We keep getting asked for a rack power strip by people who fit out small server and AV racks. They have up to eight pieces of gear with ordinary US three-pin plugs (NEMA 5-15), all cabled from behind. They want one box, one height unit tall, fed by its own cord from a single 120 V, 15 A wall socket. It must carry 12 A all day in a closed rack at 0 to 40 °C with no fan. At the front they need one switch for the lot, protection against overload, and lamps that show whether the surge protection still works and whether the wall socket is earthed. Surge protection should add up to at least 1,500 J.

It bolts to a standard 19-inch rack: panel 482.6 mm wide, screws 465.1 mm apart across and 31.75 mm up, 450 mm clear between the posts, 44.45 mm of height per unit. Keep it under 120 mm front to back, not counting plugs and cord, and under 2.5 kg with the cord. Eight plugs up to 40 mm across must fit side by side, and the cord has to reach a socket 1.5 m away. The approval lab will pull on the cord with 156 N, and wants any plug, two-pin ones included, to come out with between 13 and 67 N.

We'd make about 30,000 a year, for the middle of the market, so cost matters but it can't feel flimsy. We're a sheet-metal and plastics shop that also assembles electrical goods. Hand wiring is our bottleneck, so don't give me a box full of little leads to cut and join.

## Design

**What the brief turns into**

- Current: 15 A in every live path until the breaker trips, 12 A for good.
- Plugs: I size the springs for friction between 0.2 and 0.45, since blades arrive anything from greasy to dry. The stiffest case at nominal strip thickness, worked out below, is 64 N. I use the brief's limit of 67 N as the pull on an outlet. Pushing in peaks higher, while the blades wedge the contacts apart, so I allow 130 N there.
- Cord: 156 N rearwards on the wall that holds it.
- Heat: I estimate the strip's own loss at 4 W. If the neighbours in the rack cover its top and bottom, the front and rear (2 × 438 × 42.7 mm = 0.0374 m²) shed it at about 8 W/m²K with a rise of 4 / (0.0374 × 8) = 13 K. Plugs over the rear wall and hotter air inside aren't in that sum, so leaving out vents isn't proven.

**Fitting eight outlets, a surge board and a switch into one unit**

The plugs belong at the rear, the switch and lamps at the front. Plugs 40 mm across set the outlet pitch; I take 46 mm, which leaves 6 mm between them.

| Choice | Taken | Rejected, and why |
|---|---|---|
| Outlet attitude | On its side: a 26.3 mm high hole in a 41.5 mm wall leaves 7.6 mm above and below | Upright: a 36.3 mm hole leaves 2.6 mm, and the bend takes 2.5 mm of it, so the catches have no flat to hold |
| Surge board | In front of the outlets | Beside them: eight pitches take 368 of 434 mm, and the surge parts alone are 105 mm long |
| Linking the outlets | Three straight bus wires | Jumpers: 7 × 3 = 21 leads a unit, 630,000 a year, on the bench that is already short of hands |
| Lamps | On the surge board, shining through openings in its insulating sheet into light guides | In the front wall: saves two mouldings, but adds four leads a unit |
| Case | One channel with front, floor and rear wall, plus a cover | Separate front and rear panels: the wiring would cross a joint between pieces |

From the front, the depth goes to a 16 mm top lip, the board in its insulating sheet (16.5 to 53.5 mm), the buses and the outlets. The case is 92 mm deep. The breaker and the cord share the right end, where there are no outlets.

**Steel that holds the pull without breaking the mass limit**

The ears are part of the chassis front. Bend reliefs narrow their roots to 34.7 mm. Pulling the cord puts 146 N on the near ear, 7 mm from the edge of the post. In 1.5 mm steel that is 146 × 7 / (34.7 × 1.5² / 6) = 79 MPa. In 1 mm it would be 177 MPa, above the 140 MPa that DC01 is sure to bear. A plug pushed into the end outlet puts 117 N on its ear, 14.5 mm from the screws: 130 MPa. Sheet of 1.44 mm would use up the margin to 140 MPa and the push is a guess, so it has to be measured, and the chassis thickened if need be. With 2 mm for both chassis and cover, the unit would weigh about 2.55 kg. So the chassis is 1.5 mm and the cover 1.2 mm.

The cover's two flaps close the ends. Six M3 countersunk screws enter tapped collars, which give 2.8 mm of thread where bare sheet gives 1.5 mm.

**Contacts meant to hold a two-pin plug but let go of a three-pin one**

Each blade goes between two leaves of 1 mm phosphor bronze, 8 mm wide. They are preloaded against each other and press with 24 N each.

- Two-pin plug, low friction: 4 × 24 × 0.2 = 19 N.
- Three-pin plug, high friction, earth leaves at 13 N: (4 × 24 + 2 × 13) × 0.45 = 55 N.
- Stress at the foot: 24 × 17.1 / (8 × 1² / 6) = 308 MPa; the strip bears 550.
- Strip of 0.8 mm in the same shape would give half the force, and 10 N on a two-pin plug: too loose.

A heel bent one degree off shifts a leaf by about 7.5 N by my estimate. Around 27 N a leaf, that would reach 34 N and (4 × 34 + 26) × 0.45 = 73 N on a plug, 6 N over the limit. So the heels are held to half a degree, or about 4 N a leaf, around 24 N. The narrower, longer earth leaves then vary by about 2 N. That gives 4 × 20 × 0.2 = 16 N to (4 × 28 + 2 × 15) × 0.45 = 64 N. Strip only 2% too thick makes that 64 × 1.02³ = 68 N, over the limit.

The earth contact grips 1 mm nearer the face and the earth pin is 3 mm longer, so earth makes about 3 mm before the blades, whose flared lips reach out to meet them.

**Buses**

Each contact ends in a fork behind the outlet, and a 2.4 mm copper wire lies in eight forks. At 15 A it carries 15 / 4.52 = 3.3 A/mm². The earth bus runs 5 mm ahead of the live ones, which leaves 5.7 mm of air between the wires and about 3.3 mm where a wire passes another pole's tail or fork. The forks open towards the front, so each wire is laid in, pinched and soldered in turn.

**Surge parts meant to fail safely and say so**

Varistors bridge line to neutral, line to earth and neutral to earth. With 155 J discs, three on each path give 1,395 J, which is too little; four give 12 × 155 = 1,860 J. They stand in six packs, each with a thermal fuse between two discs, so that a leaking disc heats its fuse. The surge lamp is to be fed through all six fuses and go dark if any opens. The board's tracks and the resistors and diodes that both lamps need on 120 V aren't in the model yet. If a fuse opens, the outlets stay live without full protection. I chose that because cutting power to a rack seems worse for most users, but it stays open until you say which you want.

**Pieces and how they are made**

| Piece | Material | Process and what it asks |
|---|---|---|
| Chassis | DC01 steel, 1.5 mm | Pierced, collared, tapped and blanked from coil, folded, powder coated; holes clear of bends, threads and earth points masked |
| Cover | DC01 steel, 1.2 mm | Progressive die, powder coated; coined countersinks |
| Outlet body | Flame-retardant polycarbonate | Injection moulded, a slide at each snap tongue; 0.6° draft |
| Outlet cap | Same | Two-plate mould; weld ridges |
| Light guides | Same, clear | Two-plate mould; 0.6° draft, polished ends |
| Contacts | Phosphor bronze, tinned | Stamped, closed on a multi-slide; inside radius of at least two thicknesses, heels held to half a degree |
| Buses | Copper, tinned | Straightened and cut wire |
| Surge board | FR4, 1.6 mm | Copper on one side, leaded parts soldered |
| Insulating sheet | Flame-retardant polycarbonate film, 0.5 mm | Steel-rule die, folded warm |

Bought: lit rocker breaker (15 A), cord with plug (1.8 m), strain relief bushing, lamps and holders, varistors, thermal fuses, terminals, clinched studs and standoffs, screws, nuts, toothed washers. Breaker, lamp holders and bushing all snap into the sheet.

**Order of assembly**

1. Clinch studs and standoffs, mask, coat.
2. Drop three contacts into each outlet body and weld on its cap.
3. Snap the outlets into the rear wall; lay and solder line, neutral and earth buses.
4. Snap in breaker, lamp holders and light guides; stick down the sheet; screw on the tested board, which carries the lamps.
5. Fit cord and bushing, cord earth first, then the other leads.
6. Bond the cover to earth, close it with six screws, test.

**Check against the brief**

| Target | Verdict |
|---|---|
| 19-inch rack, one unit | Met: panel 482.6 mm, case 438 mm wide (450 clear), 42.7 mm high (44.45 a unit) |
| Under 120 mm deep | Met: 106 mm from rocker tip to bushing |
| Under 2.5 kg | Met: 1.95 kg with cord |
| Eight plugs of 40 mm | Met: 46 mm pitch; a much wider adapter can block its neighbour |
| Reach of 1.5 m | Met: 1.8 m cord |
| 1,500 J | Met: 1,860 J |
| 12 A at 0 to 40 °C | To be tested; 13 K rise estimated at the case. The thermal breaker's derating at 53 °C and above must first allow 12 A, or another breaker is needed |
| Switch, overload, lamps | Switch and overload met: one 15 A rocker breaker; the switch breaks the line only. Two lamps placed, but their circuit has to be designed |
| Cord pull 156 N | Bushing rated for 156 N; to be tested in the coated wall |
| Plug pull 13 to 67 N | To be tested; 16 to 64 N by the sums above, which takes more care in setting the multi-slide. The top is only 3 N inside the limit, on estimated springs and friction, and strip 2% too thick breaks it: the leaves need a softer shape or closer strip before pull tests can confirm it |
| Little hand wiring | Met in part: 21 jumpers and four lamp leads saved; 7 leads remain, besides the cord's three cores, plus 24 forks to solder, whose bench time has to be worked out |
| Cost | Not costed; to be priced at 30,000 a year before release |
| Not flimsy | To be judged on a sample; sheet of 1.5 and 1.2 mm |

Two more weak spots. The outlet's catches slope by 10° so that they latch behind thick and thin coated sheet. Under 67 N that slope pushes each tongue inwards with 33.5 × tan 10° = 6 N before friction, and tan 10° = 0.18, which even a friction of 0.2 holds. A slope of 20° would push with 12 N and need a friction of 0.36. A tongue that lets go could bare live buses, so the outlet still needs its own pull test. The catches take up only half the spread in sheet and coat that 20° would, so latching has to be tried on the thickest and thinnest. On thin sheet the outlet also keeps up to about 0.3 mm of end play, which the soldered buses take by bending.

design.py (build123d, millimetres) builds the pieces and their assembly, and ends with product, the parts list, where each made piece names the folder of its shop programs. Its other words: bodies: what moves as one, the first standing still; joins: how the copies of a body hold; joints: a tree, each at 0 in the pose drawn; holds_by: the pair that keeps a setting, or hand, or load; cables: drawn only; order: each copy with the way it comes from, and how far; show: about six seconds of the product at work; stands: false if it is held, hung or bolted down; mounted: what a wall, door or bench holds; yearly: how many are made in a year; spec: the ratings, loads, sizes and flows of such a product; tools: tool points with their payload.

FILE: design.py
"""Eight-outlet 1U rack power strip with surge suppression, 125 V, 15 A."""
import math

from build123d import *


# Rack face: EIA-310, 19 inch, 1U
PANEL = 482.6
RACK_X, RACK_Z = 465.1, 31.75
SLOT_L, SLOT_W = 10.5, 6.7
EAR_R = 4.5

# Case
WIDTH, DEPTH, HEIGHT = 438, 92, 42.7
SHEET, COVER_T, BEND_R, COVER_R = 1.5, 1.2, 1, 0.6  # cold-rolled sheet
CHASSIS_H = HEIGHT - COVER_T
MID = CHASSIS_H / 2
CHANNEL = WIDTH - 2 * (COVER_T + COVER_R)
FRONT_LIP, REAR_LIP = 16, 12
RELIEF_W, RELIEF_L = 1.6, 3.4  # bend reliefs beside the ears
COVER_Y = SHEET + 0.6
FLAP, FLAP_CORNER = HEIGHT - 0.3, 1.5  # the flaps' lower corners are broken
SCREW_D, SCREW_L, SCREW_PITCH = 3, 5, 200
SCREW_ROWS = (11.5, DEPTH - 7)
COLLAR_H = 1.3  # tapped collars under the lips, as high as the hole's metal gives
SCREWS = [(k * SCREW_PITCH, y) for y in SCREW_ROWS for k in (-1, 0, 1)]
HEAD_D, HEAD_H, SINK_HOLE = 6.3, 1, 4.6

# Earth studs, M4, self-clinching
STUD_D, STUD_HEAD = 4, 6
COVER_STUD, COVER_STUD_L = (184, 70), 8
FLOOR_STUD, FLOOR_STUD_L = (160, 36), 15
WASHER_T, NUT_T = 0.5, 3.2

# Front: rocker breaker and lamps
BREAKER_X = 198.5
BEZEL_L, BEZEL_W, BEZEL_T = 33, 15.5, 2
BREAKER_CUT_L, BREAKER_CUT_W, BREAKER_DEPTH = 28, 13, 22
ROCKER_L, ROCKER_W, ROCKER_TILT = 21, 9.5, 11
TABS, TAB_W, TAB_T, TAB_L = (-9, 0, 9), 6.35, 0.8, 9  # 6.3 mm push-on tabs: line, load, lamp
LED_X = (-82.5, -71.5)  # between the surge board's screws and its varistors
LED_D, LED_FLANGE, LED_SEAT, LED_LEGS, LED_PITCH = 5, 5.8, 4.1, 4, 2.5
LED_HOLE = 6.7  # 6.5 and the coat
CUT_PLAY = 0.6  # of the breaker in its cut-out
WING = SHEET + 0.25  # where the outlets and the bought parts catch behind the coated sheet

OUTLETS, OUTLET_PITCH, OUTLET_MID = 8, 46, -25
OUTLET_X = [OUTLET_MID + (k - (OUTLETS - 1) / 2) * OUTLET_PITCH for k in range(OUTLETS)]
BLADE_X, BLADE_Y, EARTH_OFF = -5.2, 12.7 / 2, 11.9
EARTH_X = BLADE_X + EARTH_OFF
LINE_SLOT, NEUTRAL_SLOT, BLADE_SLOT, EARTH_SLOT = 7, 8.4, 2, 5.3
POLES = [(BLADE_X, BLADE_Y), (BLADE_X, -BLADE_Y), (EARTH_X, 0)]  # line, neutral, earth
BODY_L, BODY_W, BODY_H, WALL, DRAFT = 36, 26, 23, 1.4, 0.6
CUT_L, CUT_W = BODY_L + 0.3, BODY_W + 0.3
KEY_Y, KEY_W, KEY_H, KEY_L, KEY_PLAY = 9, 2, 1.2, 5, 0.4  # a key at one end, so that line and neutral can't change places
FACE_T, FACE_RIM, GUIDE_H, GUIDE_T = 2, 2, 1.2, 1.2
INSIDE_L, INSIDE_W, ROOM_R = 32.8, 22.8, 0.7
CHAMBER_L, EARTH_CHAMBER_W, PARTITION = 9.2, 11, 1.8
CHAMBER_END = CHAMBER_L / 2 - BLADE_X
PARTITION_X = BLADE_X + (CHAMBER_L + PARTITION) / 2
BAY_L = INSIDE_L / 2 - CHAMBER_END - WALL
BAY_X = (INSIDE_L - BAY_L) / 2  # a bay behind each snap tongue, through which the tails leave
STOP_Y, STOP_T, STOP_PITCH, STOP_H, STOP_RAMP = 3.6, 1.2, 4, 7, 3  # ribs 1.2 behind the lips centre the leaves and stop them at 400 MPa
SEAT_X, SEAT_T = 3.6, 1.8  # rib that bears on the earth contact's lug
TONGUE_W, TONGUE_L, TONGUE_GAP = 8, 14, 1.2
BARB, BARB_L, BARB_RAMP = 1.05, 4, 10  # the catch slopes, so that it also latches behind a thick sheet with a thick coat, but no more than friction holds
CAP_T, SPIGOT_T, SPIGOT_H, CAP_PLAY = 1.5, 1.2, 1.8, 0.3
RIDGE_W, RIDGE_H = 0.7, 0.3
CAP_DROP = BODY_H + RIDGE_H  # the cap stands on its weld ridges, which melt flat in the weld

# Contacts, of spring-hard strip, and buses
STRIP, CONTACT_R, KNEE_R = 1, 2, 3
FOOT_W, LUG, STUB, FOOT_PLAY = 3.6, 1.5, 1.4, 0.1
LIP_L, FLARE = 2.7, 25
BUS_DROP, EARTH_DROP = 7, 12  # the earth bus runs 5 before the live ones, with 5.7 of air to each
BLADE = {"width": 8, "leaf": 13.8, "lean": 15, "drop": BUS_DROP}
EARTH = {"width": 5, "leaf": 15, "lean": 8.5, "drop": EARTH_DROP}  # 13 N a leaf on a pin of 4.75; it stands 1 ahead of the blade contacts
PRELOAD = 0.6  # degrees, held to 0.5, by which a blade contact's leaves are bent past touching; they are drawn 0.1 apart
TAIL_X = BLADE["width"] / 2 - BLADE_X + STUB + KNEE_R + STRIP / 2
FORK_W, FORK_SLOT, FORK_ROOT, FORK_TIP, FORK_LEAD = 5.2, 2.5, 3, 2.4, 0.5  # the prongs are pinched over the bus, and drawn open
BUS_D, BUS_END, BUS_TIP = 2.4, 4, 0.6
BUS_L = (OUTLETS - 1) * OUTLET_PITCH + 2 * BUS_END
BUS_AT = [(OUTLET_X[0] + side * TAIL_X - BUS_END, DEPTH - BODY_H - drop, MID - y)
          for (x, y), side, drop in zip(POLES, (-1, -1, 1), (BUS_DROP, BUS_DROP, EARTH_DROP))]

# Surge board: six packs, each a thermal fuse between two varistors of 155 J, and an insulating sheet
BOARD_L, BOARD_W, BOARD_T = 170, 34, 1.6
BOARD_AT, STANDOFF_H, STANDOFF_D, BOARD_HOLE = (-15, 35), 8, 5.4, 3.5
BOARD_HOLES = [(i * (BOARD_L / 2 - 10), j * (BOARD_W / 2 - 5)) for i in (-1, 1) for j in (-1, 1)]
STANDOFFS = [(BOARD_AT[0] + x, BOARD_AT[1] + y) for x, y in BOARD_HOLES]
PADS = {"line": (61.5, -0.5), "neutral": (67.5, 6), "earth": (-18.5, 6)}
LEAD_HOLE, LEG_HOLE, LED_LEG_HOLE = 1.75, 1, 0.8
LED_Y, LED_DROP = 27, MID - STANDOFF_H + 1  # the lamps stand on bent legs, in line with their light guides
LED_FEET = [(x + side * LED_PITCH / 2 - BOARD_AT[0], LED_Y + LED_LEGS - 0.25 - BOARD_AT[1]) for x in LED_X for side in (-1, 1)]
DISC_D, DISC_T, DISC_Z, FUSE_T, FUSE_GAP = 21.5, 4.5, 14, 5, 0.05
PACKS, LINE_PACKS, PACK_X, PACK_PITCH, PACK_GAP, FUSE_PITCH = 6, 4, 45.5, 16.5, 8, 5.08
DISC_LEGS, FUSE_LEGS = [(-0.775, -5), (0.775, 5)], [(0, -FUSE_PITCH / 2), (0, FUSE_PITCH / 2)]
FUSES = [(PACK_X - k * PACK_PITCH - PACK_GAP * (k >= LINE_PACKS), -FUSE_PITCH / 2) for k in range(PACKS)]
BESIDE = (DISC_T + FUSE_T) / 2 + FUSE_GAP
DISC_X = [x + side * BESIDE for x, y in FUSES for side in (1, -1)]
FILM, FILM_R, FILM_L, FILM_W, FILM_H, FILM_HOLE = 0.5, 1, BOARD_L + 8, BOARD_W + 3, 34, 6

# Cord: SJT 14/3, 1.8 m, with a NEMA 5-15P plug
CORD_X, CORD_D = 196, 9.6
CORD_HOLE, CORD_FLATS = 19.2, 17  # 19 x 16.8 and the coat
PLUG_AT = (162, 110, 13)
HANK_Y, HANK_Z, TIE_X, TIE_R, TIE_D = 143, 13, (-37, -10), 12.3, 1.5

UP = (Align.CENTER, Align.CENTER, Align.MIN)
DOWN = (Align.CENTER, Align.CENTER, Align.MAX)
FRONT = Plane((0, 0, MID), x_dir=(1, 0, 0), z_dir=(0, -1, 0))
REAR = Plane((0, DEPTH, MID), x_dir=(1, 0, 0), z_dir=(0, 1, 0))


def make_chassis():
    with BuildPart() as chassis:
        with BuildSketch(Plane.YZ):  # front, floor, rear wall and two lips
            with Locations((DEPTH / 2, MID)):
                RectangleRounded(DEPTH, CHASSIS_H, BEND_R + SHEET)
                RectangleRounded(DEPTH - 2 * SHEET, CHASSIS_H - 2 * SHEET, BEND_R, mode=Mode.SUBTRACT)
            with Locations((FRONT_LIP, MID)):
                Rectangle(DEPTH - FRONT_LIP - REAR_LIP, CHASSIS_H, align=Align.MIN, mode=Mode.SUBTRACT)
        extrude(amount=CHANNEL / 2, both=True)
        with BuildSketch(FRONT):  # ears, as high as the closed case, so that it sits in the middle of its unit
            with Locations((0, HEIGHT / 2 - MID)):
                RectangleRounded(PANEL, HEIGHT, EAR_R)
                Rectangle(CHANNEL, HEIGHT, mode=Mode.SUBTRACT)
                with GridLocations(RACK_X, RACK_Z, 2, 2):
                    SlotOverall(SLOT_L, SLOT_W, mode=Mode.SUBTRACT)
            with GridLocations(CHANNEL + RELIEF_W, CHASSIS_H, 2, 2):
                SlotOverall(2 * RELIEF_L, RELIEF_W, rotation=90, mode=Mode.SUBTRACT)
        extrude(amount=-SHEET)
        with BuildSketch(FRONT):
            with Locations((BREAKER_X, 0)):
                Rectangle(BREAKER_CUT_W, BREAKER_CUT_L)
            with Locations(*[(x, 0) for x in LED_X]):
                Circle(LED_HOLE / 2)
        extrude(amount=-SHEET, mode=Mode.SUBTRACT)
        with BuildSketch(REAR):
            with Locations((CORD_X, 0)):
                Circle(CORD_HOLE / 2)
                Rectangle(CORD_HOLE, CORD_FLATS, mode=Mode.INTERSECT)
            with Locations(*[(x, 0) for x in OUTLET_X]):
                RectangleRounded(CUT_L, CUT_W, 1)
                with Locations((CUT_L / 2, KEY_Y)):
                    Rectangle(2 * KEY_H, KEY_W + KEY_PLAY)
        extrude(amount=-SHEET, mode=Mode.SUBTRACT)
        with Locations(*[(x, y, CHASSIS_H) for x, y in SCREWS]):
            Cylinder((SCREW_D + SHEET) / 2, SHEET + COLLAR_H, align=DOWN)
            Hole(SCREW_D / 2, SHEET + COLLAR_H)  # tapped M3
        with Locations(*STANDOFFS):
            Hole(STANDOFF_D / 2, SHEET)
        with Locations(FLOOR_STUD):
            Hole(STUD_D / 2, SHEET)
    return chassis.part


def make_cover():
    with BuildPart() as cover:
        with BuildSketch(Plane.XZ.offset(-COVER_Y)):  # top and two end flaps
            RectangleRounded(WIDTH, 2 * HEIGHT, COVER_R + COVER_T)
            RectangleRounded(WIDTH - 2 * COVER_T, 2 * CHASSIS_H, COVER_R, mode=Mode.SUBTRACT)
            with Locations((0, HEIGHT)):
                Rectangle(WIDTH, 2 * FLAP, mode=Mode.INTERSECT)
        extrude(amount=COVER_Y - DEPTH)
        chamfer(cover.edges().filter_by(Axis.X).group_by(Axis.Z)[0], FLAP_CORNER)
        with Locations(*[(x, y, HEIGHT) for x, y in SCREWS]):
            CounterSinkHole(SINK_HOLE / 2, HEAD_D / 2, COVER_T, 90)
        with Locations((*COVER_STUD, HEIGHT)):
            Hole(STUD_D / 2, COVER_T)
    return cover.part


def outlet_rooms():
    """The hollows of an outlet, open to the rear: three contact chambers, two cored corners and two bays."""
    blade_w, corner_w = (INSIDE_W - WALL) / 2, (INSIDE_W - EARTH_CHAMBER_W) / 2 - WALL
    earth_l = CHAMBER_END - PARTITION_X - PARTITION / 2
    with BuildPart() as rooms:
        with BuildSketch(Plane.XY.offset(-BODY_H)):
            with Locations((BLADE_X, 0)), GridLocations(0, INSIDE_W - blade_w, 1, 2):
                RectangleRounded(CHAMBER_L, blade_w, ROOM_R)
            with Locations((CHAMBER_END - earth_l / 2, 0)):
                RectangleRounded(earth_l, EARTH_CHAMBER_W, ROOM_R)  # its walls stop the earth contact's leaves
                with GridLocations(0, INSIDE_W - corner_w, 1, 2):
                    RectangleRounded(earth_l, corner_w, ROOM_R)
            with GridLocations(2 * BAY_X, 0, 2, 1):
                RectangleRounded(BAY_L, INSIDE_W, ROOM_R)
        extrude(amount=BODY_H, taper=DRAFT)
        fillet(rooms.edges().group_by(Axis.Z)[-1], 0.4)
    return rooms.part


def leaf_stops():
    """Two ribs behind each leaf of a blade contact, with ramps that lead it in."""
    with BuildPart() as stops:
        with BuildSketch():
            with GridLocations(STOP_PITCH, 0, 2, 1):
                Rectangle(STOP_T, INSIDE_W / 2)
        extrude(amount=-STOP_H, taper=DRAFT)
        with BuildSketch(Plane.YZ):
            Polygon((0, 0), (0, -STOP_H), (STOP_Y + STOP_RAMP, -STOP_H), (STOP_Y + 0.05, STOP_RAMP - STOP_H), (STOP_Y, 0), align=None)
            mirror(about=Plane.YZ)
        extrude(amount=STOP_PITCH, both=True, mode=Mode.SUBTRACT)
    return stops.part


def make_outlet_body():
    rooms, stops = outlet_rooms(), leaf_stops()
    with BuildPart() as body:
        with BuildSketch():
            RectangleRounded(BODY_L + 2 * FACE_RIM, BODY_W + 2 * FACE_RIM, 2.5)
        extrude(amount=FACE_T, taper=3)
        fillet(body.faces().sort_by(Axis.Z)[-1].edges(), 0.6)
        with BuildSketch():
            RectangleRounded(BODY_L, BODY_W, 1.5)
        extrude(amount=-BODY_H, taper=DRAFT)
        with BuildSketch():  # key
            with Locations((BODY_L / 2, KEY_Y)):
                Rectangle(2 * KEY_H, KEY_W)
        extrude(amount=-KEY_L, taper=DRAFT)
        add(rooms, mode=Mode.SUBTRACT)
        with Locations(*POLES[:2]):
            add(stops)
            Box(CHAMBER_L, BLADE_SLOT + 2 * GUIDE_T, GUIDE_H, align=DOWN)  # collars that deepen the blades' slots
        with BuildSketch():  # rib over the earth contact's lug
            with Locations((PARTITION_X, 0)):
                RectangleRounded(SEAT_X - PARTITION_X, SEAT_T, 0.5, align=(Align.MIN, Align.CENTER))
        extrude(amount=-BODY_H, taper=DRAFT)
        with BuildSketch(Plane.XY.offset(-BODY_H)):  # notches in which the cap clamps the contacts' feet
            for (x, y), form in zip(POLES, (BLADE, BLADE, EARTH)):
                lug, bay = x - math.copysign(form["width"] / 2 + LUG + FOOT_PLAY, x), math.copysign(BAY_X, x)
                with Locations(((lug + bay) / 2, y)):
                    Rectangle(abs(bay - lug), FOOT_W + 2 * FOOT_PLAY)
        extrude(amount=STRIP, mode=Mode.SUBTRACT)
        with BuildSketch():  # NEMA 5-15R slots
            for pole, length in zip(POLES, (LINE_SLOT, NEUTRAL_SLOT)):
                with Locations(pole):
                    Rectangle(length, BLADE_SLOT)
            with Locations(POLES[2]):
                Circle(EARTH_SLOT / 2)
                Rectangle(EARTH_SLOT / 2, EARTH_SLOT, align=(Align.MIN, Align.CENTER))
        extrude(amount=FACE_T, both=True, mode=Mode.SUBTRACT)
        chamfer([e for w in body.faces().sort_by(Axis.Z)[-1].inner_wires() for e in w.edges()], 0.4)
        with BuildSketch(Plane.YZ.offset(BAY_X), Plane.YZ.offset(-BAY_X - BAY_L)):  # slots that free the snap tongues
            with Locations((0, -WING - TONGUE_L)):
                Rectangle(TONGUE_W + 2 * TONGUE_GAP, TONGUE_L + TONGUE_GAP, align=UP[1:])
                Rectangle(TONGUE_W, TONGUE_L, align=UP[1:], mode=Mode.SUBTRACT)
        extrude(amount=BAY_L, mode=Mode.SUBTRACT)
        with BuildSketch(Plane.XZ):  # barbs behind the rear wall
            end, crest = BODY_L / 2, -WING - BARB * math.tan(math.radians(BARB_RAMP))
            Polygon((end - 0.5, -WING), (end - 0.5, crest - BARB_L), (end + BARB, crest - 0.5), (end + BARB, crest), (end, -WING), align=None)
            mirror(about=Plane.YZ)
        extrude(amount=TONGUE_W / 2, both=True)
    return body.part


def make_outlet_cap():
    taper = 2 * BODY_H * math.tan(math.radians(DRAFT))
    with BuildPart() as cap:
        with BuildSketch():
            RectangleRounded(BODY_L - taper, BODY_W - taper, 1.3)
        extrude(amount=-CAP_T, taper=2)
        with BuildSketch():  # ridge that starts the ultrasonic weld, under the middle of the body's wall
            for inset, mode in ((WALL - RIDGE_W, Mode.ADD), (WALL + RIDGE_W, Mode.SUBTRACT)):
                RectangleRounded(BODY_L - taper - inset, BODY_W - taper - inset, 1.6 - inset / 2, mode=mode)
        extrude(amount=RIDGE_H, taper=45)
        with BuildSketch():  # ridges under the partitions, which shut the chambers and bed the contacts' feet
            bay_wall = CHAMBER_END + WALL / 2
            with Locations((-bay_wall, 0), (PARTITION_X - RIDGE_W, 0), (bay_wall, 0)):
                Rectangle(RIDGE_W, BODY_W - taper - WALL)
        extrude(amount=RIDGE_H, taper=45)
        with BuildSketch():
            with Locations((-bay_wall, 0)):
                Rectangle(bay_wall + SEAT_X, RIDGE_W, align=(Align.MIN, Align.CENTER))
        extrude(amount=RIDGE_H, taper=45)
        with BuildSketch():  # spigots that locate it in the two bays
            with GridLocations(INSIDE_L - SPIGOT_T - CAP_PLAY, 0, 2, 1):
                RectangleRounded(SPIGOT_T, INSIDE_W - CAP_PLAY, 0.55)
        extrude(amount=SPIGOT_H, taper=2)
        with BuildSketch():  # slots for the tails
            near, far = CHAMBER_END + WALL, TAIL_X + STRIP / 2 + 0.2
            with Locations(*[(math.copysign((near + far) / 2, x), y) for x, y in POLES]):
                Rectangle(far - near, FORK_W + 0.8)
        extrude(amount=-CAP_T, mode=Mode.SUBTRACT)
    return cap.part


def contact(width, leaf, lean, drop):
    """Two spring leaves with a flared mouth on a common foot, which runs out into a lug and a forked tail for the bus."""
    r, knee = CONTACT_R + STRIP / 2, KNEE_R + STRIP / 2
    tail = -width / 2 - STUB - knee
    with BuildPart() as clip:
        with BuildSketch(Plane.YZ):
            with BuildLine():
                foot = Line((0, STRIP / 2), (FOOT_W / 2, STRIP / 2))
                heel = JernArc(foot @ 1, foot % 1, r, 90 + lean)
                arm = PolarLine(heel @ 1, leaf, 90 + lean)
                throat = JernArc(arm @ 1, arm % 1, r, -lean - FLARE)
                PolarLine(throat @ 1, LIP_L, 90 - FLARE)
                mirror(about=Plane.YZ)
            trace(line_width=STRIP)
        extrude(amount=width / 2, both=True)
        with BuildSketch(Plane.XZ):
            with BuildLine():
                FilletPolyline((width / 2 + LUG, STRIP / 2), (tail, STRIP / 2), (tail, FORK_ROOT - drop), radius=knee)
            trace(line_width=STRIP)
        extrude(amount=FOOT_W / 2, both=True)
        with BuildSketch(Plane.YZ.offset(tail)):
            with Locations((0, -drop)):
                half = fork()
                Polygon(*half, *[(-y, z) for y, z in half[::-1]], align=None)
                Circle(FORK_SLOT / 2, mode=Mode.SUBTRACT)
        extrude(amount=STRIP / 2, both=True)
    return clip.part


def fork():
    """One prong about the bus's middle, from the bottom of its slot round the tip to the tail's neck."""
    slot, side, neck = FORK_SLOT / 2, FORK_W / 2, FOOT_W / 2
    return [(slot, 0), (slot, FORK_LEAD - FORK_TIP), (slot + FORK_LEAD, -FORK_TIP), (side, -FORK_TIP), (side, FORK_ROOT - side + neck), (neck, FORK_ROOT)]


def make_blade_contact():
    return contact(**BLADE)


def make_earth_contact():
    return contact(**EARTH)


def make_bus():
    with BuildPart() as bus:
        Cylinder(BUS_D / 2, BUS_L, align=UP)
        chamfer(bus.edges().filter_by(GeomType.CIRCLE), BUS_TIP)
    return bus.part


def make_surge_board():
    with BuildPart() as board:
        with BuildSketch():
            Rectangle(BOARD_L, BOARD_W)
            with Locations(*BOARD_HOLES):
                Circle(BOARD_HOLE / 2, mode=Mode.SUBTRACT)
            with Locations(PADS["line"], PADS["neutral"], PADS["earth"]):
                Circle(LEAD_HOLE / 2, mode=Mode.SUBTRACT)
            with Locations(*LED_FEET):
                Circle(LED_LEG_HOLE / 2, mode=Mode.SUBTRACT)
            for places, legs in (([(x, 0) for x in DISC_X], DISC_LEGS), (FUSES, FUSE_LEGS)):
                with Locations(*places), Locations(*legs):
                    Circle(LEG_HOLE / 2, mode=Mode.SUBTRACT)
        extrude(amount=BOARD_T)
    return board.part


def make_insulating_sheet():
    with BuildPart() as sheet:
        with BuildSketch(Plane.YZ):
            with BuildLine():
                y = (FILM_W - FILM) / 2
                FilletPolyline((-y, FILM_H), (-y, FILM / 2), (y, FILM / 2), (y, FILM_H), radius=FILM_R + FILM / 2)
            trace(line_width=FILM)
        extrude(amount=FILM_L / 2, both=True)
        with Locations(*BOARD_HOLES):
            Hole(FILM_HOLE / 2)
        with Locations(*[(x - BOARD_AT[0], -FILM_W / 2, MID - SHEET) for x in LED_X]):  # openings for the lamps' light
            Cylinder(FILM_HOLE / 2, 4 * FILM, rotation=(90, 0, 0), mode=Mode.SUBTRACT)
    return sheet.part


def make_light_guide():
    """Shaped like an LED in front, so that it snaps into an LED's holder; it ends just ahead of the insulating sheet."""
    slope, front, back = math.tan(math.radians(DRAFT)), 8.6, FRONT_LIP - LED_SEAT - 1
    with BuildPart() as guide:
        Cone(LED_D / 2, LED_D / 2 - front * slope, front, align=UP)
        fillet(guide.edges().sort_by(Axis.Z)[-1], 1.5)
        Cylinder(LED_FLANGE / 2, 1, align=UP)
        Cone(LED_D / 2 - back * slope, LED_D / 2, back, align=DOWN)
    return guide.part

# Bought parts


def make_breaker():
    """Lit rocker breaker; its length lies along y, the reset end at +y."""
    with BuildPart() as housing:
        with BuildSketch(Plane.YZ):  # bezel, sloping off at both ends
            Rectangle(BEZEL_L, BEZEL_T - 0.8, align=UP[1:])
            with Locations((0, BEZEL_T - 0.8)):
                Trapezoid(BEZEL_L, 0.8, 9, align=UP[1:])
        extrude(amount=BEZEL_W / 2, both=True)
        Box(BREAKER_CUT_W - CUT_PLAY, BREAKER_CUT_L - CUT_PLAY, BREAKER_DEPTH, align=DOWN)
        with BuildSketch(Plane.YZ):  # snap wings
            end = BREAKER_CUT_L / 2
            Polygon((end - 0.4, -WING), (end - 0.4, -12), (end + 0.8, -3), (end + 0.7, -WING), align=None)
            mirror(about=Plane.YZ)
        extrude(amount=3.5, both=True)
        with Locations((0, 0, -7)):
            Box(ROCKER_W + 0.4, ROCKER_L + 0.4, 10, align=UP, mode=Mode.SUBTRACT)
        Cylinder(1.05, ROCKER_W + 2, rotation=(0, 90, 0), mode=Mode.SUBTRACT)
        with Locations(*[(0, y, -BREAKER_DEPTH) for y in TABS]):
            Box(TAB_W, TAB_T, TAB_L, align=DOWN)
    return housing.part


def make_rocker():
    with BuildPart() as rocker:
        with BuildSketch(Plane.YZ):
            Circle(ROCKER_L / 2)
            with Locations((0, 1)):
                Rectangle(ROCKER_L, 8, mode=Mode.INTERSECT)
            with Locations((0, 43.4)):
                Circle(40, mode=Mode.SUBTRACT)  # hollow for the finger
        extrude(amount=ROCKER_W / 2, both=True)
        Cylinder(1, ROCKER_W + 1.8, rotation=(0, 90, 0))
        with Locations((0, 7.5, 4)):
            Box(5, 0.8, 1)  # ridge at the reset end
    return rocker.part


def make_push_on():  # brass receptacle and nylon sleeve, drawn as one
    with BuildPart() as terminal:
        Box(9, 4.5, 13, align=DOWN)
        Cylinder(2.2, 21, align=DOWN)
        Box(TAB_W + 0.1, TAB_T - 0.04, TAB_L, align=DOWN, mode=Mode.SUBTRACT)  # its rolled edges pinch the tab
    return terminal.part


def make_varistor():
    with BuildPart() as varistor:
        with Locations((0, 0, DISC_Z)):
            Cylinder(DISC_D / 2, DISC_T, rotation=(0, 90, 0))
        fillet(varistor.edges().filter_by(GeomType.CIRCLE), 2)
        with Locations((0, 0, -BOARD_T - 1)), Locations(*DISC_LEGS):
            Cylinder(0.45, DISC_Z, align=UP)
    return varistor.part

def make_thermal_fuse():
    with BuildPart() as fuse:
        with Locations((0, 0, DISC_Z)):
            Box(FUSE_T, 8.5, 8)
        fillet(fuse.edges().filter_by(Axis.Z), 0.8)
        with Locations((0, 0, -BOARD_T - 1)), Locations(*FUSE_LEGS):
            Cylinder(0.45, DISC_Z, align=UP)
    return fuse.part


def make_led():
    with BuildPart() as led:
        Cylinder(LED_D / 2, 8.6, align=UP)
        fillet(led.edges().sort_by(Axis.Z)[-1], 2.45)
        Cylinder(LED_FLANGE / 2, 1, align=UP)
        with GridLocations(LED_PITCH, 0, 2, 1):
            Box(0.5, 0.5, LED_LEGS, align=DOWN)
        with Locations(*[(side * LED_PITCH / 2, 0.25, -LED_LEGS) for side in (-1, 1)]):  # bent down to the board
            Box(0.5, LED_DROP + 0.25, 0.5, align=(Align.CENTER, Align.MAX, Align.MIN))
    return led.part


def make_led_holder():
    with BuildPart() as holder:
        with BuildSketch(Plane.XZ):
            r, bore, end = LED_HOLE / 2 - 0.2, LED_D / 2 + 0.05, -LED_SEAT - 1.7
            Polygon((bore, end), (r + 0.1, end), (r + 0.6, -WING), (r, -WING), (r, 0), (3.8, 0), (3.5, 0.9), (bore, 0.9), align=None)
            with Locations((0, -LED_SEAT - 0.5)):
                Rectangle(LED_FLANGE + 0.1, 1.1, mode=Mode.SUBTRACT)  # groove for the LED's flange
        revolve(axis=Axis.Z)
        with Locations((0, 0, -0.2)), PolarLocations(0, 2, angular_range=180):
            Box(8, 0.6, -end, align=DOWN, mode=Mode.SUBTRACT)  # four legs
    return holder.part


def make_bushing():
    with BuildPart() as bushing:
        Cylinder(CORD_HOLE / 2 - 0.2, WING, align=DOWN)
        with Locations((0, 0, -WING)):
            Cone(CORD_HOLE / 2 - 0.9, CORD_HOLE / 2 + 0.7, 10, align=DOWN)
        Box(30, CORD_FLATS - 0.4, 30, mode=Mode.INTERSECT)
        with BuildSketch():
            Circle(CORD_HOLE / 2 + 1.5)
            Rectangle(30, CORD_FLATS + 2.4, mode=Mode.INTERSECT)
        extrude(amount=8)
        fillet(bushing.faces().sort_by(Axis.Z)[-1].edges(), 0.8)
        Hole(CORD_D / 2 - 0.2)  # grips the cord in a kink, drawn straight
        Box(30, 0.3, 12, align=DOWN, mode=Mode.SUBTRACT)  # split between the halves
    return bushing.part


# NEMA 5-15P plug
PLUG_PITCH = 12.7  # from blade to blade
PLUG_BLADE = 6.35  # width of the live blade
PLUG_NEUTRAL = 6.35  # width of the neutral blade
PLUG_THICK = 1.52  # blade thickness
PLUG_LONG = 17.5  # length of the blades
PLUG_PIN = 4.75  # earth pin's diameter (0 = no earth)
PLUG_PIN_Y = 11.89  # earth pin below the blades
PLUG_PIN_LONG = 20.6  # length of the earth pin
PLUG_W = 26  # body's width
PLUG_D = 27  # body's depth
PLUG_OFF = 5.2  # body's middle below the blades
PLUG_BODY = 26  # length of the body
PLUG_RELIEF = 20  # length of the ribbed bend relief
PLUG_CW = 9.6  # cord's width
PLUG_CD = 9.6  # cord's thickness


def make_plug_body():
    with BuildPart() as body:
        with BuildSketch():
            with Locations((0, -PLUG_OFF)):
                RectangleRounded(PLUG_W, PLUG_D, min(PLUG_W, PLUG_D) * 0.3)
        extrude(amount=5)
        with BuildSketch(Plane.XY.offset(5)):
            with Locations((0, -PLUG_OFF)):
                RectangleRounded(PLUG_W, PLUG_D, min(PLUG_W, PLUG_D) * 0.3)
        with BuildSketch(Plane.XY.offset(PLUG_BODY)):
            with Locations((0, -PLUG_OFF)):
                RectangleRounded(PLUG_CW + 7, PLUG_CD + 5, (PLUG_CD + 5) * 0.4)
        loft()  # the grip narrows towards the cord
        for k in range(5):
            with BuildSketch(Plane.XY.offset(PLUG_BODY + (k + 0.4) * PLUG_RELIEF / 5)):
                with Locations((0, -PLUG_OFF)):
                    RectangleRounded(PLUG_CW + 5 - 0.6 * k, PLUG_CD + 4 - 0.5 * k, (PLUG_CD + 4 - 0.5 * k) * 0.45)
            extrude(amount=PLUG_RELIEF / 5 * 0.6)  # ribs of the bend relief
        for wide, high in ((2, PLUG_BODY + PLUG_RELIEF), (0, PLUG_BODY + PLUG_RELIEF + 40)):
            with BuildSketch(Plane.XY.offset(PLUG_BODY - 1)):
                with Locations((0, -PLUG_OFF)):
                    RectangleRounded(PLUG_CW + wide, PLUG_CD + wide, (PLUG_CD + wide) * 0.49)
            extrude(amount=high - PLUG_BODY + 1)
    return body.part


def make_plug_contacts():
    with BuildPart() as contacts:
        for x, wide in ((-PLUG_PITCH / 2, PLUG_NEUTRAL), (PLUG_PITCH / 2, PLUG_BLADE)):
            with BuildSketch(Plane.YZ.offset(x)):
                with Locations((0, -PLUG_LONG / 2)):
                    Rectangle(wide, PLUG_LONG)
                with Locations((0, -11.7)):
                    Circle(1.6, mode=Mode.SUBTRACT)
            extrude(amount=PLUG_THICK / 2, both=True)
        tips = contacts.faces().group_by(Axis.Z)[0].edges()
        chamfer(tips, 0.5)
        if PLUG_PIN:
            with Locations((0, -PLUG_PIN_Y, -PLUG_PIN_LONG / 2)):
                Cylinder(PLUG_PIN / 2, PLUG_PIN_LONG)
            fillet(contacts.faces().sort_by(Axis.Z)[0].edges(), PLUG_PIN * 0.4)  # round nose
    return contacts.part


def cross_recess(top):
    with BuildPart() as recess:
        with Locations((0, 0, top)):
            Cone(0.5, 1.7, 1.7, align=DOWN)
        with BuildSketch(Plane.XY.offset(top)):
            Rectangle(4, 0.8)
            Rectangle(0.8, 4)
        extrude(amount=-2, mode=Mode.INTERSECT)
    return recess.part


def make_cover_screw():
    """Countersunk, with an undercut head for thin sheet."""
    recess = cross_recess(0)
    with BuildPart() as screw:
        Cone(HEAD_D / 2 - HEAD_H, HEAD_D / 2, HEAD_H, align=DOWN)
        Cylinder(SCREW_D / 2, SCREW_L, align=DOWN)
        add(recess, mode=Mode.SUBTRACT)
    return screw.part


def make_board_screw():
    recess = cross_recess(2.4)
    with BuildPart() as screw:
        Cylinder(2.8, 2.4, align=UP)
        fillet(screw.edges().sort_by(Axis.Z)[-1], 1.3)
        Cylinder(SCREW_D / 2, 6, align=DOWN)
        add(recess, mode=Mode.SUBTRACT)
    return screw.part


def make_standoff():  # the hexagon head sinks into the sheet when it is clinched; only its face is drawn
    with BuildPart() as standoff:
        with BuildSketch():
            RegularPolygon(3.2, 6, major_radius=False)
        extrude(amount=-0.1)
        Cylinder(STANDOFF_D / 2, STANDOFF_H, align=UP)
        Hole(SCREW_D / 2)
    return standoff.part


def make_stud(length):  # the knurled head sinks into the sheet when it is clinched; only its face is drawn
    with BuildPart() as stud:
        Cylinder(STUD_HEAD / 2, 0.1, align=DOWN)
        Cylinder(STUD_D / 2, length, align=UP)
    return stud.part


def make_toothed_washer():
    with BuildPart() as washer:
        with BuildSketch():
            Circle(4)
            Circle(2.15, mode=Mode.SUBTRACT)
            with PolarLocations(4, 8):
                Rectangle(1.8, 1.2, mode=Mode.SUBTRACT)
        extrude(amount=WASHER_T)
    return washer.part


# Ring terminal for 14 AWG and M4
LUG_HOLE = 4.3  # hole in the palm
LUG_B = 8  # palm width
LUG_T = 1.6  # palm thickness
LUG_L = 18  # length overall
LUG_TUBE = 4.2  # tube diameter
LUG_INNER = 2.6  # tube bore
LUG_BARREL = 7  # tube length for the crimp


def make_lug_lug():
    end = LUG_L - LUG_B / 2
    with BuildPart() as lug:
        with BuildSketch():
            Circle(LUG_B / 2)
            with Locations((LUG_B / 4, 0)):
                Rectangle(LUG_B / 2 + 0.2, LUG_B)
            Circle(LUG_HOLE / 2, mode=Mode.SUBTRACT)
        extrude(amount=LUG_T)
        with BuildSketch(Plane.YZ.offset(LUG_B / 2)):  # the flat palm opens into the tube
            with Locations((0, LUG_T / 2)):
                RectangleRounded(LUG_B, LUG_T, 0.2 * LUG_T)
        with BuildSketch(Plane.YZ.offset(end - LUG_BARREL)):
            with Locations((0, LUG_TUBE / 2)):
                RectangleRounded(LUG_TUBE, LUG_TUBE, LUG_TUBE / 2 - 0.02)  # as good as round
        loft()
        with BuildSketch(Plane.YZ.offset(end - LUG_BARREL)):
            with Locations((0, LUG_TUBE / 2)):
                Circle(LUG_TUBE / 2)
        extrude(amount=LUG_BARREL)
        with BuildSketch(Plane.YZ.offset(end)):
            with Locations((0, LUG_TUBE / 2)):
                Circle(LUG_INNER / 2)
        extrude(amount=-LUG_BARREL, mode=Mode.SUBTRACT)
        with Locations((end - LUG_BARREL + 1.3, 0, LUG_TUBE)):
            Cylinder(0.8, LUG_TUBE, mode=Mode.SUBTRACT)  # to see that the wire is home
    return lug.part


def make_nut():
    with BuildPart() as nut:
        with BuildSketch():
            RegularPolygon(3.5, 6, major_radius=False)
            Circle(STUD_D / 2, mode=Mode.SUBTRACT)
        extrude(amount=NUT_T)
    return nut.part


# Places
BREAKER = FRONT.location * Pos(BREAKER_X, 0)
LAMPS = [FRONT.location * Pos(x, 0) for x in LED_X]
SOCKETS = [REAR.location * Pos(x, 0) for x in OUTLET_X]
BOARD = Pos(*BOARD_AT, STANDOFF_H)
STUDS = [Pos(*FLOOR_STUD, 0), Location((*COVER_STUD, HEIGHT), (180, 0, 0))]
STACK = WASHER_T + LUG_T + NUT_T
RINGS = [  # earth of the cord, of the bus and of the cover
    STUDS[0] * Location((0, 0, SHEET + WASHER_T), (0, 0, -30)),
    STUDS[0] * Location((0, 0, SHEET + WASHER_T + STACK), (0, 0, 160)),
    STUDS[1] * Location((0, 0, COVER_T + WASHER_T), (0, 0, 135)),
]
PLUG = Plane(PLUG_AT, x_dir=(0, 0, -1), z_dir=(-1, 0, 0)).location * Pos(0, PLUG_OFF)

if __name__ == "__main__":
    body, cap, blade, earth, bus = make_outlet_body(), make_outlet_cap(), make_blade_contact(), make_earth_contact(), make_bus()
    cover_screw, board_screw, standoff = make_cover_screw(), make_board_screw(), make_standoff()
    washer, ring, nut, push_on = make_toothed_washer(), make_lug_lug(), make_nut(), make_push_on()
    led, holder, varistor, fuse = make_led(), make_led_holder(), make_varistor(), make_thermal_fuse()
    guide = make_light_guide()
    assembly = Compound(children=[
        Location() * make_chassis(),  # Chassis-1
        Location() * make_cover(),  # Cover-1
        *[Pos(x, y, HEIGHT) * cover_screw for x, y in SCREWS],  # Cover screw
        *[at * body for at in SOCKETS],  # Outlet body
        *[at * Pos(0, 0, -CAP_DROP) * cap for at in SOCKETS],  # Outlet cap
        *[at * Pos(x, y, -BODY_H) * blade for at in SOCKETS for x, y in POLES[:2]],  # Blade contact
        *[at * Location((*POLES[2], -BODY_H), (0, 0, 180)) * earth for at in SOCKETS],  # Earth contact
        Location(BUS_AT[0], (0, 90, 0)) * bus,  # Line bus-1
        Location(BUS_AT[1], (0, 90, 0)) * bus,  # Neutral bus-1
        Location(BUS_AT[2], (0, 90, 0)) * bus,  # Earth bus-1
        BREAKER * make_breaker(),  # Breaker-1
        BREAKER * Rot(ROCKER_TILT, 0, 0) * make_rocker(),  # Rocker-1
        *[BREAKER * Pos(0, y, -BREAKER_DEPTH - 0.5) * push_on for y in TABS],  # Push-on terminal
        *[at * holder for at in LAMPS],  # LED holder
        *[at * Pos(0, 0, -LED_SEAT - 1) * guide for at in LAMPS],  # Light guide
        LAMPS[0] * Pos(0, 0, -LED_Y) * led,  # Surge LED-1
        LAMPS[1] * Pos(0, 0, -LED_Y) * led,  # Ground LED-1
        Pos(*BOARD_AT, SHEET) * make_insulating_sheet(),  # Insulating sheet-1
        BOARD * make_surge_board(),  # Surge board-1
        *[BOARD * Pos(x, 0, BOARD_T) * varistor for x in DISC_X],  # Varistor
        *[BOARD * Pos(x, y, BOARD_T) * fuse for x, y in FUSES],  # Thermal fuse
        *[Pos(x, y) * standoff for x, y in STANDOFFS],  # Standoff
        *[Pos(x, y, STANDOFF_H + BOARD_T) * board_screw for x, y in STANDOFFS],  # Board screw
        STUDS[0] * make_stud(FLOOR_STUD_L),  # Floor stud-1
        STUDS[1] * make_stud(COVER_STUD_L),  # Cover stud-1
        *[at * Pos(0, 0, -WASHER_T) * washer for at in RINGS],  # Toothed washer
        *[at * ring for at in RINGS],  # Ring terminal
        *[at * Pos(0, 0, LUG_T) * nut for at in RINGS],  # Nut
        REAR.location * Pos(CORD_X, 0) * make_bushing(),  # Strain relief bushing-1
        PLUG * make_plug_body(),  # Plug-1
        PLUG * make_plug_contacts(),  # Plug pins-1
    ])


def copies(name, count):
    return [f"{name}-{k + 1}" for k in range(count)]


def point(place, *xyz):
    return tuple((place * Pos(*xyz)).position)


def cable(d, finish, *points):
    """A cable through these points, heading at each from the one before to the one after."""
    ahead = [Vector(b) - Vector(a) for a, b in zip(points[:1] + points, points[1:] + points[-1:])]
    return {"d": d, "finish": finish, "through": [["case", p, tuple(way.normalized())] for p, way in zip(points, ahead)]}


def waist(dy, dz, way):
    """One strand of the hank, through both ties."""
    return [(x, HANK_Y + dy * CORD_D / 2, HANK_Z + dz * CORD_D / 2) for x in TIE_X[::way]]


def twist_tie(x, *tail):  # no conductor, though listed with the cables
    """Two turns of covered wire round the hank, and its twisted end."""
    turns = [(x + (k - 8) / 3, HANK_Y + TIE_R * math.sin(k * math.pi / 4), HANK_Z + TIE_R * math.cos(k * math.pi / 4)) for k in range(17)]
    return cable(TIE_D, "black plastic", *turns, *[(x + dx, HANK_Y + 3, HANK_Z + TIE_R + dz) for dx, dz in tail])


def bus_lead(d, finish, pole, x, *points, side=(0, -1, 0)):  # the hook is left off
    """A lead that is hooked round a bus and soldered, between two of its tails and clear of those of the other buses."""
    joint = Vector(x, *BUS_AT[pole][1:])
    return cable(d, finish, *points, *[tuple(joint + Vector(side) * off) for off in (10, BUS_D / 2)])


def from_tab(k):
    return [point(BREAKER, 0, TABS[k], -BREAKER_DEPTH - z) for z in (21, 27)]


def from_ring(k):
    return [point(RINGS[k], LUG_L - LUG_B / 2 + x, 0, LUG_TUBE / 2) for x in (-1, 12)]


def from_pad(name, rise):
    x, y = PADS[name]
    return [point(BOARD, x, y, BOARD_T + z) for z in (0, rise)]


ABOVE, BELOW, AHEAD, BEHIND = (0, 0, 1), (0, 0, -1), (0, -1, 0), (0, 1, 0)
FEED_X = OUTLET_X[-1] - TAIL_X - 8  # the supply joins the live buses inside their last span
TAP_X = OUTLET_X[-2] - TAIL_X + 12
CORD_END = (CORD_X, DEPTH - 16, MID)
CORD = [
    CORD_END, (CORD_X, DEPTH + 12, MID), (200, 138, 13), (194, 160, 9), (172, 173, 8), (115, 180, 8), (62, 171, 8), *waist(1, -1, -1),
    (-92, 173, 8), (-132, 183, 8), (-163, 177, 8), (-187, 150, 7), (-208, 122, 5), (-182, 103, 5), (-100, 120, 5), *waist(-1, -1, 1),
    (60, 134, 6), (125, 131, 11), (152, 140, 17), (157, 160, 20), (145, 178, 20), (120, 186, 20), (88, 180, 20), (45, 163, 20), *waist(1, 1, -1),
    (-72, 159, 20), (-108, 176, 20), (-147, 187, 20), (-171, 180, 20), (-184, 154, 19), (-188, 122, 16), (-158, 104, 15), (-100, 119, 15), *waist(-1, 1, 1),
    (28, 123, 17), *[point(PLUG, 0, -PLUG_OFF, PLUG_BODY + PLUG_RELIEF + z) for z in (52, 40)],
]
CABLES = [
    cable(CORD_D, "black plastic", *CORD),
    twist_tie(TIE_X[0], (1, 2)),
    twist_tie(TIE_X[1], (2, 3), (-2, 5), (-7, 8)),
    # The cord's cores, 14 AWG; the green one has the most slack
    cable(3.2, "black plastic", CORD_END, (CORD_X + 8, 68, 19), (CORD_X + 11, 59, 14), *from_tab(0)[::-1]),
    bus_lead(3.2, "white plastic", 1, FEED_X, CORD_END, (CORD_X - 6, 64, 23), (174, 53, 26), (150, 50, 26), (124, 47, 26.5)),
    cable(3.2, "green plastic", CORD_END, (CORD_X - 2, 68, 13), (192, 56, 5), (198, 38, 4), (194, 24, 4), *from_ring(0)[::-1]),
    # Leads to the buses, 14 AWG, and the return of the rocker's lamp, 16 AWG
    bus_lead(3.2, "black plastic", 0, FEED_X, *from_tab(1), (188, 55, 18), (172, 52, 15), (150, 52, 13), (124, 49, 13)),
    bus_lead(3.2, "green plastic", 2, FEED_X + 16, *from_ring(1), (131, 44, 15)),
    bus_lead(2.6, "white plastic", 1, TAP_X + 7, *from_tab(2), (186, 50, 31), (158, 44, 30), (125, 41, 29), (103, 44, 28)),
    # The cover's earth, in a loop that lets the cover lie beside the chassis
    bus_lead(3.2, "green plastic", 2, FEED_X + 24, *from_ring(2), (160, 38, 37), (135, 24, 36), (112, 22, 36), (104, 31, 36), (116, 40, 36), (133, 48, 36), side=ABOVE),
    # Leads of the surge board, 16 AWG
    bus_lead(2.6, "black plastic", 0, TAP_X, *from_pad("line", 7), (58, 34, 20), (78, 41, 16)),
    bus_lead(2.6, "white plastic", 1, TAP_X, *from_pad("neutral", 8), (62, 42, 25), (79, 45, 27)),
    bus_lead(2.6, "green plastic", 2, BOARD_AT[0] + PADS["earth"][0] + 8, *from_pad("earth", 18), (-32, 46, 36.5), (-28, 53.5, 38), side=ABOVE),
]

BREAKER_NAME = "lit rocker switch with thermal circuit breaker, 1-pole, 15 A, 125 V, neon lamp"
PLUG_NAME = "NEMA mains plug 5-15P, 1.8 m cord SJT 14/3, 15 A"
BUS = {"folder": "bus", "material": "copper", "finish": "tin"}
BODIES, CAPS = copies("Outlet body", OUTLETS), copies("Outlet cap", OUTLETS)
BLADES, EARTHS = copies("Blade contact", 2 * OUTLETS), copies("Earth contact", OUTLETS)
DISCS, CUTOFFS = copies("Varistor", len(DISC_X)), copies("Thermal fuse", len(FUSES))
LEDS, GUIDES = ["Surge LED-1", "Ground LED-1"], copies("Light guide", len(LED_X))
CLINCHED = ["Floor stud-1", *copies("Standoff", 4)]
BUSES = {"Line bus-1": BLADES[0::2], "Neutral bus-1": BLADES[1::2], "Earth bus-1": EARTHS}


def bought_stud(length, grams):
    return {"bought": f"self-clinching flush-head stud M4x{length}, knurled", "material": "steel", "finish": "blackened steel", "grams": grams,
            "threads": [{"male": True, "d": STUD_D, "pitch": 0.7, "from": [0, 0, 2], "to": [0, 0, length]}]}


def put(names, way, travel):
    return {"put": names, "from": way, "travel": travel}


def earth_stack(k, way):
    return [put([f"{name}-{k}"], way, 18) for name in ("Toothed washer", "Ring terminal", "Nut")]


product = {
    "name": "Eight-outlet 1U rack power strip with surge suppression",
    "yearly": 30000,
    "pieces": {
        "Chassis": {"folder": "chassis", "material": "steel DC01", "finish": "#303033 paint"},
        "Cover": {"folder": "cover", "material": "steel DC01", "finish": "#303033 paint"},
        "Outlet body": {"folder": "outlet_body", "material": "PC V0", "finish": "black plastic"},
        "Outlet cap": {"folder": "outlet_cap", "material": "PC V0", "finish": "black plastic"},
        "Blade contact": {"folder": "blade_contact", "material": "phosphor bronze", "finish": "tin"},
        "Earth contact": {"folder": "earth_contact", "material": "phosphor bronze", "finish": "tin"},
        "Line bus": BUS, "Neutral bus": BUS, "Earth bus": BUS,
        "Surge board": {"folder": "surge_board", "material": "FR4", "finish": "green plastic"},
        "Insulating sheet": {"folder": "insulating_sheet", "material": "PC V0", "finish": "white plastic"},
        "Light guide": {"folder": "light_guide", "material": "PC V0", "finish": "white plastic"},  # a clear grade, shown white
        "Breaker": {"bought": BREAKER_NAME, "material": "pa66", "finish": "black plastic", "grams": 10},
        "Rocker": {"bought": BREAKER_NAME, "material": "pc", "finish": "red plastic", "grams": 1.5},
        "Push-on terminal": {"bought": "insulated push-on terminal 6.3 x 0.8, crimped, 16-14 AWG", "material": "brass", "finish": "blue plastic", "grams": 1.2},
        "Varistor": {"bought": "metal oxide varistor 20D221K, high-surge disc 20 mm, 140 V AC, clamps at 360 V, 155 J", "material": "ceramic", "finish": "blue plastic", "grams": 3.5},
        "Thermal fuse": {"bought": "radial thermal fuse 115 C, 15 A, 250 V", "material": "ceramic", "finish": "white plastic", "grams": 0.6},
        "Surge LED": {"bought": "5 mm LED, low current, legs bent at right angles", "material": "pc", "finish": "red plastic", "grams": 0.3},
        "Ground LED": {"bought": "5 mm LED, low current, legs bent at right angles", "material": "pc", "finish": "green plastic", "grams": 0.3},
        "LED holder": {"bought": "snap-in panel clip for a 5 mm LED, hole 6.5", "material": "pa66", "finish": "black plastic", "grams": 0.1},
        "Strain relief bushing": {"bought": "two-part cord bushing with strain relief, hole 19 x 16.8, for SJT cord of 9.6, holds 156 N", "material": "pa6", "finish": "black plastic", "grams": 4.5},
        "Plug": {"bought": PLUG_NAME, "material": "pvc", "finish": "black plastic", "grams": 20},
        "Plug pins": {"bought": PLUG_NAME, "material": "brass", "finish": "brass", "grams": 7},
        "Cover screw": {"bought": "countersunk screw M3x5, undercut head, cross recess", "material": "steel", "finish": "blackened steel", "grams": 0.4,
                        "threads": [{"male": True, "d": SCREW_D, "pitch": 0.5, "from": [0, 0, -HEAD_H], "to": [0, 0, -SCREW_L]}]},
        "Board screw": {"bought": "ISO7045 M3x6"},  # with a locking patch, which is left off
        "Standoff": {"bought": "self-clinching standoff M3 x 8, wide barrel 5.4, through thread", "material": "steel", "finish": "zinc steel", "grams": 1,
                     "threads": [{"male": False, "d": SCREW_D, "pitch": 0.5, "from": [0, 0, STANDOFF_H], "to": [0, 0, 0]}]},
        "Floor stud": bought_stud(FLOOR_STUD_L, 1.6),

        "Cover stud": bought_stud(COVER_STUD_L, 0.9),
        "Toothed washer": {"bought": "toothed lock washer DIN 6797 A M4", "material": "spring steel", "finish": "zinc steel", "grams": 0.1},
        "Ring terminal": {"bought": "bare ring terminal 2.5 mm2, M4", "material": "copper, tinned", "finish": "tin", "grams": 1.2},
        "Nut": {"bought": "ISO4032 M4"},
    },
    "bodies": {"case": ["Chassis-1"], "rocker": ["Rocker-1"]},
    "joins": [
        *[[body, "Chassis-1", "snap"] for body in BODIES],
        *[[cap, body, "weld"] for cap, body in zip(CAPS, BODIES)],  # ultrasonic
        *[[bus, tail, "solder"] for bus, tails in BUSES.items() for tail in tails],
        *[[name, "Chassis-1", "snap"] for name in ("Breaker-1", "Strain relief bushing-1", *copies("LED holder", 2))],
        *[[name, "Chassis-1", "press"] for name in CLINCHED], ["Cover stud-1", "Cover-1", "press"],  # clinched: the sheet flows into their grooves
        *[[guide, clip, "snap"] for guide, clip in zip(GUIDES, copies("LED holder", 2))],
        *[[name, "Breaker-1", "press"] for name in copies("Push-on terminal", 3)],  # sprung edges grip the tab and a pip locks in it
        *[[name, "Surge board-1", "solder"] for name in DISCS + CUTOFFS + LEDS],
        *[[CUTOFFS[k // 2], disc, "glue"] for k, disc in enumerate(DISCS)],  # heat-conducting silicone
        ["Insulating sheet-1", "Chassis-1", "glue"],  # self-adhesive
    ],
    "joints": [{"name": "switch", "type": "hinge", "on": "case", "moves": "rocker", "at": point(BREAKER, 0, 0, 0), "axis": [-1, 0, 0],
                "range": [0, 2 * ROCKER_TILT], "holds_by": ["Rocker-1", "Breaker-1"]}],
    "cables": CABLES,

    "order": [
        {"put": ["Chassis-1"]},
        put(CLINCHED, BELOW, 20),  # these and the cover's stud go in before the coat, their threads and seats masked
        *[{"group": f"outlet {k + 1}", "steps": [{"put": [BODIES[k]]}, put([*BLADES[2 * k:2 * k + 2], EARTHS[k]], AHEAD, 25), put([CAPS[k]], AHEAD, 15)]} for k in range(OUTLETS)],
        *[put([f"@outlet {k + 1}"], BEHIND, 35) for k in range(OUTLETS)],
        *[{"put": [bus], "path": [(0, -12, 0), (0, 0, 35)]} for bus in BUSES],  # each is laid in its forks and soldered before the next, the lowest first
        put(["Breaker-1", "Rocker-1"], AHEAD, 35),
        put(copies("LED holder", 2), AHEAD, 10),
        put(GUIDES, BEHIND, 20),
        put(["Insulating sheet-1"], ABOVE, 45),
        {"group": "board", "steps": [{"put": ["Surge board-1"]}, put(LEDS, ABOVE, 30), put(CUTOFFS, ABOVE, 30), put(DISCS, ABOVE, 30)]},
        put(["@board"], ABOVE, 45),
        put(copies("Board screw", 4), ABOVE, 40),
        put(["Strain relief bushing-1"], BEHIND, 15),  # closed round the cord
        put(["Plug-1", "Plug pins-1"], ABOVE, 40),
        *earth_stack(1, ABOVE), *earth_stack(2, ABOVE),
        put(copies("Push-on terminal", 3), BEHIND, 12),
        {"group": "lid", "steps": [{"put": ["Cover-1"]}, put(["Cover stud-1"], ABOVE, 15), *earth_stack(3, BELOW)]},
        put(["@lid"], ABOVE, 50),
        put(copies("Cover screw", len(SCREWS)), ABOVE, 12),
    ],
    "show": [{"move": {"switch": 2 * ROCKER_TILT}, "seconds": 1}, {"light": True, "seconds": 3}, {"move": {"switch": 0}, "seconds": 1}, {"light": False, "seconds": 1}],
    "stands": False, "mounted": ["Chassis-1"],  # bolted to the rack by its ears
    "spec": {
        "size": [PANEL, None, HEIGHT], "volts": 120,
        "watts": 1800,  # passed on to the outlets; the strip itself loses about 4 W
        "grams": 1950,  # with 261 g of cord, which the pieces' mass leaves out
        "mates": [["Chassis-1", "rack 19 1U"], ["Outlet body-1", "NEMA 5-15R"], ["Plug pins-1", "NEMA 5-15P"]],
        "swap": {"pull": AHEAD, "grip": "Chassis-1", "tools": True},
        "amps": {bus: 15 for bus in BUSES},
        "live": {name: 125 for name in ("Line bus-1", "Neutral bus-1", *BLADES)},  # neutral counts as live
        "loads": [{"on": "Strain relief bushing-1", "newtons": 156, "way": BEHIND}, {"on": "Outlet body-4", "newtons": 67, "way": BEHIND}],
    },
}
